Home gardeners and allotment holders need one-hand pruning shears for live stems. They cut roses, fruit canes and young branches, often for an hour at a time. A ragged or crushed cut lets disease into the plant, so the wood that stays must be left clean. The tool is carried in a pocket between jobs. It must stay safely shut there, and the hand that uses it must be able to release it and shut it again. It should open by itself after each cut.

The shears live outdoors and in damp sheds, among sap, soil and rain. The owner should be able to take up wear with ordinary hand tools. People of different strength will use them, and some will squeeze as hard as they can on a stem that is too tough.

This is a cheap product for garden centres and market stalls, so cost matters more than finish. The maker is a metalware shop that also hardens and grinds edge tools. Its presses close in a straight line and can't fold a wall inward. Assembly is by hand, with simple fixtures.

Hand forces are taken at the middle of the grip and square to it.

| Target or limit | Value |
|---|---|
| Yearly volume | 200,000 |
| Length, shut | 225 mm at most |
| Mass | 230 g at most |
| Thickest live stem | 18 mm |
| Force on that stem from a 200 N squeeze | 600 N at least |
| Hardest squeeze, with no lasting bend | 300 N |
| Spread over the middle of the grips, fully open | 115 mm at most |
| Squeeze to shut the empty jaws | 15 N at most |

The designer's answer:

**What the hand and the stem ask for**

The hand presses about 112 mm behind the pivot. A 200 N squeeze is then 22.4 N·m, and the hardest squeeze of 300 N is 33.6 N·m. Spring and friction take up to 1.4 N·m, of which the loaded bolt takes about 800 N × 0.15 × 3.5 mm = 0.4 N·m. To put 600 N on an 18 mm stem, the line of force through the stem may then pass no more than 35 mm from the pivot. That keeps the jaws short, and the length limit leaves the rest to the grips. With the hand at 100 mm, the last fibres would get only about 560 N.

**Two edges that pass, not one that lands**

A blade that lands on a flat anvil is easy to align, but it crushes the last of the stem against the anvil. The brief wants clean live wood, so a thin blade slides past a blunt hook instead.

The hook's concave edge has a 35 mm radius and the blade's convex edge 49 mm. At 39° of opening the mouth is about 20 mm. At 30° it would be about 16 mm, too small for the stem. At 50° the grips would spread about 127 mm, over the limit.

An 18 mm stem settles about 41 mm from the pivot. The line through its two contacts passes 29.6 mm from the pivot, so 200 × 112 / 29.6 = 757 N. The jaws still form a wedge of about 20° there, so bark friction and the bite of the edge must hold the stem in.

**Hard jaws in soft, wide grips**

One plate from tip to tail would be the simplest lever. Over an 80 mm palm, though, 300 N on a 3.5 mm edge is 1.1 MPa, and on a 16 mm grip it is 0.23 MPa. Solid steel grips 16 mm wide, 11 mm deep and 100 mm long would weigh 276 g for the pair, which breaks the mass limit.

So each jaw is a 3.5 mm plate with a tang, held in a channel of 1.8 mm S355 sheet. The channel is 7.5 mm wide over the tang and 16 mm at the grip. The two plates lie side by side, so each channel's cheeks are offset by 1.75 mm to bring both grips into one plane.

Welding would soften the hardened tangs, so two rivets hold each one. At 300 N the more heavily loaded rivet carries 300 × 93 / 16.85 = 1.66 kN. In double shear at 3.2 mm diameter that is 103 MPa. The upper handle is weakest at its rear rivet, x = −35, where 23.1 N·m over about 137 mm³ gives 169 MPa, against a yield of 355 MPa.

**Steel for the edge and for the hook**

The blade is O1 tool steel at about 58 HRC, which holds a honed edge. Its main bevel is 11° and its honed edge 25°. The hook is C45, tempered to about 48 HRC because it bends more than it cuts. Its jaw is only 5.9 mm deep below the hollow. With an 18 mm stem and a 300 N squeeze it sees 17.2 N·m there, about 950 MPa with the bevel taken off. Steel of that hardness yields near 1,400 MPa. A tough 10 mm stem near the tip is worse: 980 N acts 18 mm from a section only 4.7 mm deep, and gives about 1,600 MPa. The jaw must be deeper from hollow to tip.

**A pivot that keeps its setting**

A plain rivet would be cheaper, but the owner couldn't take up wear. An M6 bolt and lock nut can be reset with 8 and 10 mm spanners. The bolt's 6.94 mm shank runs through the blade and 2.9 mm into the hook, so the thread stays out of the rubbing plane. With a 6 mm stem deep in the jaws, a 300 N squeeze puts about 2.1 kN on the pivot, or 59 MPa of shear.

Two flats key the shank in the hook, so the blade's swing doesn't turn the bolt against its nut. A dished, ribbed washer under the head presses the jaws together with an estimated 90 N. The nut can take up about 0.5 mm of wear before its washer meets the shank's shoulder.

**Opening, and where it ends**

A compression coil sits 29 mm from the pivot, over a tongue on each lever. It has 1.0 mm wire, a 12.5 mm outside diameter, 8 active coils and a free length of 45 mm, which gives 0.84 N/mm. Squeezed to 12.3 mm it pushes with 27 N. Wire of 1.2 mm at the same outside diameter and free length would give 1.83 N/mm and ask 15.5 N of the hand before friction, over the limit.

The tongues meet inside the spring as the closing stop, about 1.3° past the latched place. A 300 N squeeze on empty jaws puts 33,600 / 29 = 1.16 kN there. That is 162 MPa even if one contact takes it all. Opening ends when a lug on the lower handle meets a shoulder on the hook.

**Shut in the pocket**

A catch 20 mm from the pivot would have to hold 39 N against the spring. At the tails, 140 mm out, it holds 6 N, so a light wire loop is enough. A hook folded inward from the handle would suit a narrow loop, but the press can't make one. The catch is a slot cut through both walls of the lower tail, and the loop is wide enough to span them.

The spring pulls the loop behind a 1.2 mm barb. The extra 1.3° of squeeze moves the tail 3.2 mm, which frees the loop. It then folds forward onto the upper grip, with its nose in a finger notch. A trial must show that the squeezing hand can also flip the loop, out and back, and that a squeeze in the pocket doesn't let it slip; if not, the latch needs a new place or a stiffer loop. When shut, the blade's edge lies within the hook's outline.

**How 200,000 a year are made**

- **Jaws:** blanked, drilled, hardened and ground. The 3.2 mm holes are smaller than the plate is thick, so they are drilled. The edges are ground after hardening.
- **Handles:** blanked, pressed, trimmed, pierced and powder coated, with one die set each. Their width changes gradually, and the slot and holes leave room for the coat.
- **Bolt and rivets:** cold headed. The bolt's thread is rolled and its shank ground after hardening.
- **Washer, spring and loop:** stamped, coiled and bent from spring steel.
- **Bought:** an ISO 7089 M6 washer and an ISO 7040 M6 lock nut.

**Order of assembly**

Rivet the hook into the upper handle and the blade into the lower one. Put the spring on the hook's tongue, grease the faces, enter the blade's tongue and line up the pivot holes. Add the ribbed washer, bolt, plain washer and nut. Tighten until the blade binds, then ease back until the spring opens the jaws. Last, pinch the loop and let its ends spring into the upper handle's ears.

**Check against the brief**

| Target | Verdict |
|---|---|
| 200,000 a year | Processes suit it; not costed |
| Length 225 mm | Met: about 214 mm |
| Mass 230 g | To be tested: estimated at 200 g |
| 18 mm stem | Met for room: 20 mm mouth. Grip on wet bark to be tested |
| 600 N on the stem | Met at the first bite: 757 N, or about 720 N after spring and pivot friction. Not shown at the last fibres, where the lever grows to about 33 mm. Less 1,400 N·mm for spring and friction, that leaves (200 × 112 − 1,400) / 33 = 636 N, or just 600 N if the force follows the hook's normal, 35 mm from the pivot; a trial cut must confirm it, or the grips must grow longer |
| 300 N squeeze | Missed with a tough stem near the hook's tip, at about 1,600 MPa, until its jaw is deepened. To be tested elsewhere: the other stresses worked above are below yield |
| Spread 115 mm | Met: about 109 mm over the studs at the middle of the grips; the tails stand wider |
| 15 N to shut | Met: 27 N × 29 mm plus 0.22 N·m of friction is 9 N |

Self-opening has a thin margin. At full opening the spring gives 11 N × 25 mm = 0.28 N·m, against an estimated friction of up to 0.22 N·m. Its setting needs care and a test.

Four weak spots stay open:

- **Side load:** a sideways push of roughly 20 N near the tip can part the jaws, because only the washer holds them together. It is flat after 0.02 mm more, and the gap this leaves at the tip must be worked out.
- **Forced opening:** the lug has about 5 mm² of contact, which yields near 1.9 kN. That is roughly 200 N pulling the grips apart. The contact must be made larger.
- **Spring life:** the wire reaches about 900 MPa of shear when shut, so the spring is a wearing part. Its life in cycles has to be calculated.
- **Rust:** the ground jaws have only oil to protect them and need wiping dry and oiling again after use. The buyer has still to be asked if that will do, or if they need a coating.

design.py (build123d, millimetres) builds the pieces and their assembly, and ends with product, the parts list, where each made piece names the folder of its shop programs. Its other words: bodies: what moves as one, the first standing still; joins: how the copies of a body hold; joints: a tree, each at 0 in the pose drawn; after: joints that move first; holds_by: the pair that keeps a setting, or hand, or load; flexible: thin and springy; stops: copies that meet at the end of a range; springs: their two ends; order: each copy with the way it comes from, and how far; show: about six seconds of the product at work; stands: false if it is held, hung or bolted down; set: formed after fitting; in_place: wound, tied or threaded where it sits; yearly: how many are made in a year; spec: the ratings, loads, sizes and flows of such a product.

FILE: design.py
"""Bypass pruning shears with pressed-steel handles, closed and latched, blade side up.

Blade, hook and handles share one origin: on the pivot's axis, in the plane where the jaws rub.
An outline is a list of corners (x, y, radius).
"""
from math import cos, radians, sin, tan

from build123d import *


UPPER, LOWER = 1, -1  # the upper handle carries the hook, the lower one the blade

# Pivot: the bolt is keyed in the hook, and the nut draws the dished washer down, which presses the jaws together with about 90 N
PLATE = 3.5  # blade and hook, as ground
OPENING = 39  # degrees
SQUEEZE = 1.3  # degrees past the latched place, which free the loop
THREAD, PITCH = 6, 1  # M6
NUT_FLATS, NUT_H, NUT_CHAMFER = 10, 5.2, 0.8  # ISO 7040 M6 with a nylon ring
NUT_COLLAR_D, NUT_COLLAR_H, NUT_COLLAR_EDGE = 9.4, 1.8, 0.7
NUT_WASHER_D, NUT_WASHER_HOLE, NUT_WASHER_T = 12, 6.4, 1.6  # ISO 7089 M6
BORE, SHANK_PLAY = 7, 0.06
KEY_FLATS, KEY_START = 6, 3.4  # two flats on the shank, from this far under the head
KEY_HOLE, KEY_HOLE_FLATS = 7.05, 6.1  # their seat in the hook
HEAD_D, HEAD_H, HEAD_EDGE, BOLT_FILLET = 10, 3, 1.2, 0.2
HEAD_FLATS, FLATS_ANGLE = 8, -15
SHANK_L, SHANK_CONE = 6.8, 0.4  # through the blade, and all but 0.6 of the hook, which is left to take up wear
BOLT_L, THREAD_START = 17, SHANK_L + SHANK_CONE + PITCH
THREAD_BLANK = THREAD - 0.65 * PITCH
WASHER_D, RIBS, GROOVE_W = 14, 40, 0.45
WASHER_HOLE, WASHER_T, GROOVE_DEPTH = 7.2, 0.4, 0.1
DISH, DISH_LEFT = 0.25, 0.02  # the washer's rise when free, and what is left of it under the head

# Spring: it is drawn straight between parallel seats
SPRING_D, SPRING_WIRE, SPRING_L, SPRING_COILS = 12.5, 1, 13, 8
SPRING_ARM, SPRING_LEAN, SEAT_W = 29, 11, 14
SPRING_FREE = 45
TONGUE_ROOT, TONGUE_TIP, TONGUE_CORNER = 6.2, 5.6, 0.8  # a tongue enters each end of the spring
TONGUE_TRIM = 0.1  # degrees a side, by which a handle's trimmed edge stands proud at the closing stop

# Rivets
RIVET_HEAD_D, RIVET_EDGE = 5, 0.5
RIVET_WIRE, RIVET_POINT, RIVET_HEAD_H = 3, 0.4, 1
RIVET_HOLE, CHEEK_HOLE = 3.2, 3.4  # in the tangs, and in the handles before they are coated
RIVETS = {UPPER: [(-19, 15), (-35, 20.3)], LOWER: [(-23.2, -6.8), (-40, -6.5)]}

# Jaws
EDGE_CENTRE, EDGE_R, HEEL_ANGLE, TIP_ANGLE = (23.3, 29), 49, 244, 315.5
BEVEL_START, BEVEL_ARC = 243.5, 78  # the wheel leaves a straight shoulder, square to the edge
BEVEL_ANGLE, BEVEL_LAND, HONE_ANGLE, BACK_CHAMFER = 11, 0.25, 25, 1
HOOK_BEVEL, HOOK_LAND = 60, 2  # along the concave edge, on the rear face
BOSS_R, STOP_ANGLE, STOP_REACH = 8.5, 253, 14.2  # the hook's shoulder, which ends the opening
STOP_COAT = 0.3  # degrees that the powder coat takes up at the lug
LUG_ROOT, LUG_REACH, LUG_ARC = 21, BOSS_R + 1, 36  # the lower handle's lug, which meets it

# Handles: the walls must open toward the mouth, so the cheeks flare over their whole depth at once
SHEET, COAT_ROOM = 1.8, 0.2  # the rivets close what the coat leaves of that room
CHEEK_W = PLATE + 2 * (COAT_ROOM + SHEET)
GRIP_W, CROWN = 16, 5  # width, and rise of the rounded back
BACK = {UPPER: [(-8, 20.4), (-20, 24), (-31, 27.2), (-36, 28.6), (-40, 29), (-45, 28), (-56, 26.6), (-68, 25.4), (-82, 23.8),
                (-96, 24.1), (-109, 24.4), (-124, 23.4), (-137, 20.4), (-147, 16.3), (-155, 9.3)],
        LOWER: [(-6, -15.6), (-20, -15.3), (-34, -15), (-44, -14.5), (-56, -13.2), (-68, -12), (-88, -9.5), (-108, -10.7),
                (-128, -15.7), (-142.5, -21.4)]}
FLARE = {UPPER: (-39, -70), LOWER: (-43, -76)}  # from cheeks to grip
TAIL_TAPER = (-112, -136)  # the lower handle narrows again to its catch
WAIST_W, WAIST_IN, WAIST_OUT = 13, (-96, -116), (-124, -140)  # the upper one at its finger notch, so that the loop folds against its rim
FRONT_LEAN = 8  # of the lower handle's front edge
STATIONS, MOUTH = 52, {UPPER: 0, LOWER: 11}  # sections along a handle, and about the y that its walls reach untrimmed
STUD_R, STUD_H, STUD_PITCH = 0.8, 0.4, 2
STUD_LINES, STUD_SPREAD = 7, 17  # lines, and degrees between them round the back
STUDDED = {UPPER: (-68, -151), LOWER: (-78, -128)}

# Latch: this press can't turn a wall inward, so the loop's nose is wide and hooks into a slot through both walls
EAR_AT, EAR_HOLE = (-142.4, 11.3), 3
WIRE, LOOP_BEND, LOOP_L = 1.6, 1.6, 23
NOSE_REACH, NOSE_BEND = 2.2, 45  # how far the nose stands forward of the legs, and at what angle
LOOP_END, LOOP_ROOT, LOOP_NOSE = GRIP_W / 2 + 1.3, 5.4, 5.1  # half widths
LOOP_BACK, LOOP_FOLDED = -78.5, 94.3  # degrees at which it meets the upper handle
CATCH_SEAT, CATCH_LIP, CATCH_GAP, BARB = 0.85, 3, 5.2, 1.2  # the lip reaches over the loop's nose


def polar(reach, angle, radius=0):
    """A corner measured from the pivot."""
    return reach * cos(radians(angle)), reach * sin(radians(angle)), radius


def measured(origin, lean, x, y, radius):
    """A corner measured from an origin, along axes that are turned by lean."""
    point = Vector(origin) + Vector(x, y).rotate(Axis.Z, lean)
    return point.X, point.Y, radius


def on_edge(angle):
    return measured(EDGE_CENTRE, angle, EDGE_R, 0, 0)


def by_spring(x, y, radius=0):
    return measured(polar(-SPRING_ARM, -SPRING_LEAN), -SPRING_LEAN, x, y, radius)


def by_lug(x, y, radius=0):
    return measured(polar(LUG_ROOT, STOP_ANGLE - OPENING), FRONT_LEAN, x, y, radius)


def by_catch(x, y, radius):
    return measured(EAR_AT, 0, x + NOSE_REACH, y + CATCH_SEAT - LOOP_L, radius)


def seat(side):
    """The spring's seat and tongue, from front to rear. The tongues meet end to end, on bare steel, as the closing stop"""
    level, slope = side * SPRING_L / 2, side * tan(radians(SQUEEZE / 2 + TONGUE_TRIM))
    root, tip = TONGUE_ROOT / 2, TONGUE_TIP / 2
    tongue = [(root, level), (tip, (SPRING_ARM - tip) * slope), (-tip, (SPRING_ARM + tip) * slope), (-root, level)]
    return [by_spring(SEAT_W / 2, level, 1), *(by_spring(x, y, TONGUE_CORNER) for x, y in tongue), by_spring(-SEAT_W / 2, level, 1)]


BLADE_BACK = [on_edge(TIP_ANGLE), (38, -1.7, 100), (20, 5.1, 60), (-6, 16.7, 12.5), (-16.4, 1, 5), (-20.5, -1.4, 2)]
BLADE_TANG = [*seat(LOWER), (-46, 0, 2), (-46, -10.5, 2), (-40, -11.5, 20), (-15, -12.1, 20)]
BLADE_NECK = [(-6.5, -11, 14), (1, -13.8, 1), on_edge(HEEL_ANGLE)]

HOOK_HEEL = [(-17.4, 7.8, 4), (-15, 2.4, 2), polar(BOSS_R + 0.2, 170, 1.5), polar(1.2 * BOSS_R, 214, BOSS_R),
             polar(BOSS_R, STOP_ANGLE + STOP_COAT, 0.8), polar(STOP_REACH, STOP_ANGLE + STOP_COAT, 0.8)]
HOOK_BACK = [(7, -19.6, 36), (25, -22.9, 46), (47.2, -17.1, 50), (60.9, -5.3, 2.2), (57.6, -2.4, 2)]
HOOK_THROAT = [(38.5, -20.5, 35), (10, -10.6, 7), (11.5, 7, 10)]
HOOK_NECK = [(-2, 15.3, 20)]
HOOK_TANG = [(-11.6, 18, 20), (-37, 25.3, 6), (-41, 25.2, 2), (-41, 14, 2), *seat(UPPER)[::-1]]

FINGER_NOTCH = [(-116.2, 14.3, 3), (-119.5, 16.4, 3), (-123, 14, 3)]
EAR = [(-132.5, 13.2, 2), (-135.3, 15.4, 1.5), (-138, 13.8, 2), (-138.9, 7.6, 3.2), (-144.8, 7.8, 3.2), (-148, 12.6, 2)]
LUG = [by_lug(0, 0, 1), *(polar(LUG_REACH, STOP_ANGLE - OPENING - share * LUG_ARC, 1) for share in (0, 0.5, 1))]
CATCH = [by_catch(-CATCH_LIP, 2.5, 1), by_catch(-CATCH_LIP, -BARB, 0.9), by_catch(-WIRE * 0.7, -BARB, 0.6), by_catch(-WIRE / 2, 0, 0.8),
         by_catch(WIRE * 0.8, 0, 0.9), by_catch(WIRE * 0.8, -CATCH_GAP, 1), (-145, -16.5, 3)]
RIM = {UPPER: [(-4.6, 33, 0), (-17.5, 7.8, 1), *seat(UPPER), (-68, 14.6, 60), (-88, 13.5, 200), (-108, 14.3, 100),
               *FINGER_NOTCH, *EAR, (-152.8, 9.9, 1), (-157, 12, 0), (-157, 33, 0)],
       LOWER: [by_lug(0, -12), *LUG, (-21, -1.3, 2), *seat(LOWER), (-54, 0.8, 20), (-64, 2.5, 8), (-74, 1.3, 30), (-90, 2.9, 90),
               (-112, 0.5, 90), *CATCH, (-150, -21, 0), (-150, -23, 0)]}


def rounded(corners, close=False):
    """The wire through a list of rounded corners."""
    radii = [corner[2] for corner in (corners if close else corners[1:-1])]
    with BuildLine(mode=Mode.PRIVATE) as line:
        FilletPolyline([corner[:2] for corner in corners], radius=radii, close=close)
    return line.wire()


def outline(corners):
    """The face inside a list of rounded corners."""
    with BuildSketch(mode=Mode.PRIVATE) as sketch:
        make_face(rounded(corners, close=True).edges())
    return sketch.face()


def across(path):
    """The plane across the start of a path: x to its left, y up."""
    return Plane(path @ 0, x_dir=Vector(0, 0, 1).cross(path % 0), z_dir=path % 0)


def blade_outline():
    with BuildSketch(mode=Mode.PRIVATE) as sketch:
        with BuildLine():
            add(rounded(BLADE_BACK + BLADE_TANG + BLADE_NECK))
            CenterArc(EDGE_CENTRE, EDGE_R, HEEL_ANGLE, TIP_ANGLE - HEEL_ANGLE)
        make_face()
    return sketch.face()


def make_blade():
    hone_w = BEVEL_LAND / (tan(radians(HONE_ANGLE)) - tan(radians(BEVEL_ANGLE)))
    bevel_w = (PLATE - BEVEL_LAND) / tan(radians(BEVEL_ANGLE))
    back = rounded(BLADE_BACK)
    with BuildPart() as blade:
        extrude(blade_outline(), PLATE, dir=(0, 0, 1))
        with BuildSketch(across(back)):
            with Locations((0, PLATE)):
                RegularPolygon(BACK_CHAMFER, 4)
        sweep(path=back, mode=Mode.SUBTRACT)
        with BuildSketch(Plane(EDGE_CENTRE, x_dir=polar(1, BEVEL_START), z_dir=polar(1, BEVEL_START - 90))):
            Polygon((EDGE_R, 0), (EDGE_R + 1, PLATE), (EDGE_R - bevel_w, PLATE),
                    (EDGE_R - hone_w, hone_w * tan(radians(HONE_ANGLE))), align=None)
        revolve(axis=Axis(EDGE_CENTRE, (0, 0, 1)), revolution_arc=BEVEL_ARC, mode=Mode.SUBTRACT)
        Hole(BORE / 2)
        with Locations(RIVETS[LOWER]):
            Hole(RIVET_HOLE / 2)
    return blade.part


def hook_outline():
    return outline(HOOK_HEEL + HOOK_BACK + HOOK_THROAT + HOOK_NECK + HOOK_TANG)


def hook_edge():
    """The hook's concave edge, from its tip to just short of its throat."""
    return rounded([HOOK_BACK[-1], *HOOK_THROAT[:2]]).trim(0, 0.88)


def key_hole():
    with BuildSketch(mode=Mode.PRIVATE) as sketch:
        Circle(KEY_HOLE / 2)
        Rectangle(KEY_HOLE_FLATS, 2 * KEY_HOLE, FLATS_ANGLE, mode=Mode.INTERSECT)
    return sketch.face()


def make_hook():
    bevel_w = (PLATE - HOOK_LAND) / tan(radians(HOOK_BEVEL))
    with BuildPart() as hook:
        extrude(hook_outline(), PLATE, dir=(0, 0, -1))
        with BuildSketch(across(hook_edge())):
            Polygon((0, -HOOK_LAND), (-1, -PLATE), (bevel_w, -PLATE), align=None)
        sweep(path=hook_edge(), mode=Mode.SUBTRACT)
        extrude(key_hole(), PLATE, both=True, mode=Mode.SUBTRACT)
        with Locations(RIVETS[UPPER]):
            Hole(RIVET_HOLE / 2)
    return hook.part


def ease(x, span):
    """0 before the span, 1 after it, and a smooth step between."""
    t = min(max((x - span[0]) / (span[1] - span[0]), 0), 1)
    return t * t * (3 - 2 * t)


def back_line(side):
    return Edge.make_spline([Vector(point) for point in BACK[side]])


def station(side, u):
    """Plane, half width and rise of a handle's section at u along its back; the plane's y points to the mouth."""
    back = back_line(side)
    at, reach = back @ u, min(u, 1 - u, 0.11)
    way = back @ (u + reach) - back @ (u - reach) if reach else back % u
    flare = ease(at.X, FLARE[side])
    waist = (ease(at.X, WAIST_IN) - ease(at.X, WAIST_OUT)) * (GRIP_W - WAIST_W) / (GRIP_W - CHEEK_W)
    wide = flare - (waist if side == UPPER else ease(at.X, TAIL_TAPER))
    middle = -side * PLATE / 2 * (1 - flare)  # the cheeks are offset, so that both grips lie in one plane
    plane = Plane((at.X, at.Y, middle), x_dir=(0, 0, -side), z_dir=way)
    return plane, (CHEEK_W + (GRIP_W - CHEEK_W) * wide) / 2, CHEEK_W / 2 + (CROWN - CHEEK_W / 2) * wide


def channel(side, wall):
    """The solid inside a handle's outer face (wall 0) or inner face (wall SHEET), before its rim is trimmed."""
    with BuildPart(mode=Mode.PRIVATE) as body:
        for i in range(STATIONS + 1):
            plane, half, rise = station(side, i / STATIONS)
            half, depth = half - wall, abs(plane.origin.Y - MOUTH[side]) + wall
            with BuildSketch(plane) as section:
                with BuildLine():
                    EllipticalCenterArc((0, rise), half, rise - wall, 180, arc_size=180)
                    Polyline((half, rise), (half, depth), (-half, depth), (-half, rise))
                make_face()
        loft()
        if side == LOWER:  # a round end closes its tail
            end = split(section.sketch, Plane.XY, mode=Mode.PRIVATE)
            revolve(end.faces(), Axis(plane.origin, -plane.y_dir), 180)
    return body.part


def studs(side):
    """The staggered round studs on a handle's back."""
    front, rear = STUDDED[side]
    rows, places = round(2 * back_line(side).length / STUD_PITCH), []
    for row in range(rows):
        plane, half, rise = station(side, row / rows)
        if rear < plane.origin.X < front:
            for line in range(row % 2, STUD_LINES, 2):
                turn = radians((line - STUD_LINES // 2) * STUD_SPREAD)
                foot = plane.from_local_coords((half * sin(turn), rise * (1 - cos(turn))))
                out = plane.x_dir * sin(turn) / half - plane.y_dir * cos(turn) / rise
                places.append(Plane(foot, z_dir=out).offset(STUD_H - STUD_R))
    return [Solid.make_sphere(STUD_R, place, angle1=10) for place in places]


def cheek_notches(side, ahead=12):
    """What is cut from the outer cheek: only the inner one, which faces the other lever, keeps its tongue and lug."""
    level, root, tip = side * SPRING_L / 2, TONGUE_ROOT / 2 + 1, TONGUE_TIP / 2 + 0.2
    tongue = [by_spring(root, level), by_spring(-root, level), by_spring(-tip, 0), by_spring(tip, 0)]
    lug = [by_lug(0, -0.5), by_lug(ahead, -0.5), by_lug(ahead, 11.6), by_lug(0, 11.6)]
    return [tongue] if side == UPPER else [tongue, lug]


def make_handle(side):
    with BuildPart() as handle:
        add(channel(side, 0))
        add(channel(side, SHEET), mode=Mode.SUBTRACT)
        extrude(outline(RIM[side]), GRIP_W, both=True, mode=Mode.INTERSECT)
        for notch in cheek_notches(side):
            extrude(outline(notch), GRIP_W, dir=(0, 0, -side), mode=Mode.SUBTRACT)
        with Locations(RIVETS[side]):
            Hole(CHEEK_HOLE / 2, GRIP_W)
        if side == UPPER:
            with Locations(EAR_AT):
                Hole(EAR_HOLE / 2, GRIP_W)
        add(studs(side))
    return handle.part


def make_upper_handle():
    return make_handle(UPPER)


def make_lower_handle():
    return make_handle(LOWER)


def make_rivet():
    """As set: the shank has swelled to fill its holes, and the tail is upset into a second head"""
    with BuildPart() as rivet:
        Cylinder(RIVET_HOLE / 2, CHEEK_W)
        with Locations([(0, 0, end * (CHEEK_W + RIVET_HEAD_H) / 2) for end in (1, -1)]):
            Cylinder(RIVET_HEAD_D / 2, RIVET_HEAD_H)
        levels = rivet.edges().filter_by(GeomType.CIRCLE).group_by(Axis.Z)
        fillet(levels[0] + levels[-1], RIVET_EDGE)
    return rivet.part


BOLT_THREAD = [(0, -BOLT_L, 0), ((THREAD - PITCH) / 2, -BOLT_L, 0), (THREAD / 2, PITCH / 2 - BOLT_L, 0),
               (THREAD / 2, -THREAD_START, 0), (THREAD_BLANK / 2, -THREAD_START, 0)]
BOLT_SHOULDER = [(THREAD_BLANK / 2, -SHANK_L - SHANK_CONE, 0), ((BORE - SHANK_PLAY) / 2, -SHANK_L, 0)]
BOLT_HEAD = [((BORE - SHANK_PLAY) / 2, 0, BOLT_FILLET), (HEAD_D / 2, 0, BOLT_FILLET), (HEAD_D / 2, HEAD_H, HEAD_EDGE), (0, HEAD_H, 0)]


def make_pivot_bolt():
    with BuildPart() as bolt:
        with BuildSketch(Plane.XZ):
            add(outline(BOLT_THREAD + BOLT_SHOULDER + BOLT_HEAD))
        revolve(axis=Axis.Z)
        Box(2 * HEAD_D, HEAD_FLATS, 2 * BOLT_L, mode=Mode.INTERSECT)
        with BuildSketch(Plane.XY.offset(-KEY_START)):
            Circle(BORE)
            Rectangle(KEY_FLATS, BORE, mode=Mode.SUBTRACT)
        extrude(amount=KEY_START - SHANK_L - SHANK_CONE, mode=Mode.SUBTRACT)
    return bolt.part


def on_dish(reach, lift):
    """A corner of the washer's section, so high above its underside."""
    return reach, lift + DISH * (WASHER_D - 2 * reach) / (WASHER_D - WASHER_HOLE)


def rib_grooves():
    """The V grooves between the washer's ribs, which run in under the bolt's head and bite it."""
    inner, outer = (Plane.XZ.from_local_coords(on_dish(reach, WASHER_T)) for reach in (WASHER_HOLE / 2 - 0.2, WASHER_D / 2 + 0.2))
    with BuildPart(mode=Mode.PRIVATE) as groove:
        with BuildSketch(Plane(inner, x_dir=(0, 1, 0), z_dir=outer - inner)):
            Polygon((0, -GROOVE_DEPTH), (GROOVE_W / 2, 0), (0, GROOVE_DEPTH), (-GROOVE_W / 2, 0), align=None)
        extrude(amount=(outer - inner).length)
    return [place * groove.solid() for place in PolarLocations(0, RIBS)]


def make_ribbed_washer():
    """A disc spring, drawn free: the bolt's head presses it all but flat."""
    inner, outer = WASHER_HOLE / 2, WASHER_D / 2
    with BuildPart() as washer:
        with BuildSketch(Plane.XZ):
            Polygon(on_dish(inner, 0), on_dish(outer, 0), on_dish(outer, WASHER_T), on_dish(inner, WASHER_T), align=None)
        revolve(axis=Axis.Z)
        add(rib_grooves(), mode=Mode.SUBTRACT)
    return washer.part


def make_nut_washer():
    with BuildPart() as washer:
        with BuildSketch():
            Circle(NUT_WASHER_D / 2)
            Circle(NUT_WASHER_HOLE / 2, mode=Mode.SUBTRACT)
        extrude(amount=NUT_WASHER_T)
    return washer.part


def make_lock_nut():
    with BuildPart() as nut:
        with BuildSketch():
            Circle(NUT_FLATS / 2 + NUT_CHAMFER)
        extrude(amount=NUT_H)
        chamfer(nut.edges().filter_by(GeomType.CIRCLE), NUT_CHAMFER)
        with BuildSketch():
            RegularPolygon(NUT_FLATS / 2, 6, major_radius=False)
        extrude(amount=NUT_H, mode=Mode.INTERSECT)
        with BuildSketch(Plane.XY.offset(NUT_H)):
            Circle(NUT_COLLAR_D / 2)
        extrude(amount=NUT_COLLAR_H)
        fillet(nut.edges().group_by(Axis.Z)[-1], NUT_COLLAR_EDGE)
        Hole(THREAD / 2)
    return nut.part


def make_spring():
    with BuildPart() as spring:
        with BuildSketch():
            Circle(SPRING_D / 2)
            Circle(SPRING_D / 2 - SPRING_WIRE, mode=Mode.SUBTRACT)
        extrude(amount=SPRING_L)
    return spring.part


def loop_corners():
    """x runs along the loop's hinge, y down its legs, z forward."""
    knee = LOOP_L - NOSE_REACH / tan(radians(NOSE_BEND))
    half = [(LOOP_END, 0, 0), (LOOP_ROOT, 0, 0), (LOOP_NOSE, knee, 0), (LOOP_NOSE, LOOP_L, NOSE_REACH)]
    return half + [(-x, y, z) for x, y, z in half[::-1]]


def make_latch_loop():
    """Its legs spring outward against the ears, which holds it where it is put."""
    with BuildPart() as loop:
        with BuildLine() as path:
            FilletPolyline(loop_corners(), radius=LOOP_BEND)
        with BuildSketch(across(path.wire())):
            Circle(WIRE / 2)
        sweep()
    return loop.part


HEAD_AT = PLATE + WASHER_T + DISH_LEFT  # above the rubbing plane
LEVEL = BOLT_L - HEAD_AT  # height of the rubbing plane above the bolt's tip
SEATS = [(*by_spring(0, side * SPRING_L / 2)[:2], LEVEL) for side in (LOWER, UPPER)]

if __name__ == "__main__":
    rivet = make_rivet()
    pivot = Location((0, 0, LEVEL))
    assembly = Compound(children=[
        pivot * make_hook(),  # Hook-1
        pivot * make_blade(),  # Blade-1
        pivot * make_upper_handle(),  # Upper handle-1
        pivot * make_lower_handle(),  # Lower handle-1
        *[Location((x, y, LEVEL - PLATE / 2)) * rivet for x, y in RIVETS[UPPER]],  # Rivet
        *[Location((x, y, LEVEL + PLATE / 2)) * rivet for x, y in RIVETS[LOWER]],  # Rivet
        Location((0, 0, LEVEL + PLATE)) * make_ribbed_washer(),  # Ribbed washer-1
        Location((0, 0, LEVEL + HEAD_AT), FLATS_ANGLE) * make_pivot_bolt(),  # Pivot bolt-1
        Location((0, 0, LEVEL - PLATE - NUT_WASHER_T)) * make_nut_washer(),  # Nut washer-1
        Location((0, 0, LEVEL - PLATE - NUT_WASHER_T), (180, 0, 0)) * make_lock_nut(),  # Lock nut-1
        Location(Plane(SEATS[0], z_dir=polar(1, 90 - SPRING_LEAN))) * make_spring(),  # Spring-1
        Location(Plane((*EAR_AT, LEVEL), x_dir=(0, 0, 1), z_dir=(1, 0, 0))) * make_latch_loop(),  # Latch loop-1
    ])

product = {
    "name": "Bypass pruning shears",
    "yearly": 200000,

    "pieces": {
        "Hook": {"folder": "hook", "material": "steel C45", "finish": "steel"},
        "Blade": {"folder": "blade", "material": "tool steel O1", "finish": "polished steel"},
        # both handles are S355MC, the cold-forming grade, and their paint is powder
        "Upper handle": {"folder": "upper_handle", "material": "structural steel S355", "finish": "black paint"},
        "Lower handle": {"folder": "lower_handle", "material": "structural steel S355", "finish": "black paint"},
        "Rivet": {"folder": "rivet", "material": "cold-heading steel C10C", "finish": "zinc steel", "set": True},
        "Ribbed washer": {"folder": "ribbed_washer", "material": "spring steel", "flexible": True,
                          "finish": "brass"},
        "Pivot bolt": {"folder": "pivot_bolt", "material": "bolt steel 23MnB4", "finish": "nickel",
                       "threads": [{"male": True, "d": THREAD, "pitch": PITCH, "from": [0, 0, -THREAD_START], "to": [0, 0, -BOLT_L]}]},
        "Nut washer": {"bought": "ISO7089 M6"},
        "Lock nut": {"bought": "ISO7040 M6"},
        "Spring": {"folder": "spring", "material": "spring steel", "finish": "nickel"},
        "Latch loop": {"folder": "latch_loop", "material": "spring steel", "finish": "nickel"},
    },
    "bodies": {
        "hook": ["Hook-1", "Upper handle-1", "Rivet-1", "Rivet-2", "Ribbed washer-1", "Pivot bolt-1", "Nut washer-1", "Lock nut-1"],
        "blade": ["Blade-1", "Lower handle-1", "Rivet-3", "Rivet-4"],
        "loop": ["Latch loop-1"],
    },
    "joins": [["Rivet-1", "Upper handle-1", "stake"], ["Rivet-2", "Upper handle-1", "stake"],
              ["Rivet-3", "Lower handle-1", "stake"], ["Rivet-4", "Lower handle-1", "stake"]],
    "joints": [
        {"name": "jaws", "type": "hinge", "on": "hook", "moves": "blade", "at": [0, 0, LEVEL], "axis": [0, 0, 1],
         "range": [-SQUEEZE, OPENING], "after": {"latch": -20}, "holds_by": ["Latch loop-1", "Lower handle-1"]},
        {"name": "latch", "type": "hinge", "on": "hook", "moves": "loop", "at": [*EAR_AT, LEVEL], "axis": [0, 0, 1],
         "range": [LOOP_BACK, LOOP_FOLDED], "after": {"jaws": OPENING}, "holds_by": ["Latch loop-1", "Upper handle-1"]},
    ],
    "stops": [{"joint": "jaws", "at": -SQUEEZE, "between": ["Blade-1", "Upper handle-1"]},
              {"joint": "jaws", "at": OPENING, "between": ["Lower handle-1", "Hook-1"]},
              {"joint": "latch", "at": LOOP_BACK, "between": ["Latch loop-1", "Upper handle-1"]},
              {"joint": "latch", "at": LOOP_FOLDED, "between": ["Latch loop-1", "Upper handle-1"]}],
    "springs": [{"copy": "Spring-1", "from": ["blade", SEATS[0]], "to": ["hook", SEATS[1]]}],
    "order": [
        {"put": ["Upper handle-1"]},
        {"put": ["Hook-1"], "from": polar(1, -90 - SPRING_LEAN), "travel": 40},
        {"put": ["Rivet-1", "Rivet-2"], "from": [0, 0, 1], "travel": 15},
        {"put": ["Spring-1"], "from": polar(1, -90 - SPRING_LEAN), "travel": 20},
        {"group": "blade lever", "steps": [
            {"put": ["Lower handle-1"]},
            {"put": ["Blade-1"], "from": [0, 1, 0], "travel": 40},
            {"put": ["Rivet-3", "Rivet-4"], "from": [0, 0, 1], "travel": 15}]},
        {"put": ["@blade lever"], "from": polar(1, -90 - SPRING_LEAN), "travel": 50},
        {"put": ["Ribbed washer-1"], "from": [0, 0, 1], "travel": 10},
        {"put": ["Pivot bolt-1"], "from": [0, 0, 1], "travel": 20},
        {"put": ["Nut washer-1"], "from": [0, 0, -1], "travel": 12},
        {"put": ["Lock nut-1"], "from": [0, 0, -1], "travel": 10},
        {"put": ["Latch loop-1"], "in_place": "opened"},  # its legs are pinched together, and spring out into the ears
    ],
    "show": [
        {"move": {"jaws": -SQUEEZE}, "seconds": 0.3}, {"move": {"latch": -20}, "seconds": 0.4},
        {"move": {"jaws": OPENING}, "seconds": 0.7}, {"move": {"latch": LOOP_FOLDED}, "seconds": 0.6},
        {"move": {"jaws": -SQUEEZE}, "seconds": 0.7}, {"move": {"jaws": OPENING}, "seconds": 0.6},
        {"move": {"jaws": -SQUEEZE}, "seconds": 0.7}, {"move": {"jaws": OPENING}, "seconds": 0.6},
        {"move": {"latch": -20}, "seconds": 0.5}, {"move": {"jaws": -SQUEEZE}, "seconds": 0.6},
        {"move": {"latch": 0}, "seconds": 0.3}, {"move": {"jaws": 0}, "seconds": 0.2},
    ],
    "stands": False,
    "spec": {"size": [214, None, None], "grams": 200, "loads": [{"joint": "jaws", "newtons": 300}]},
}
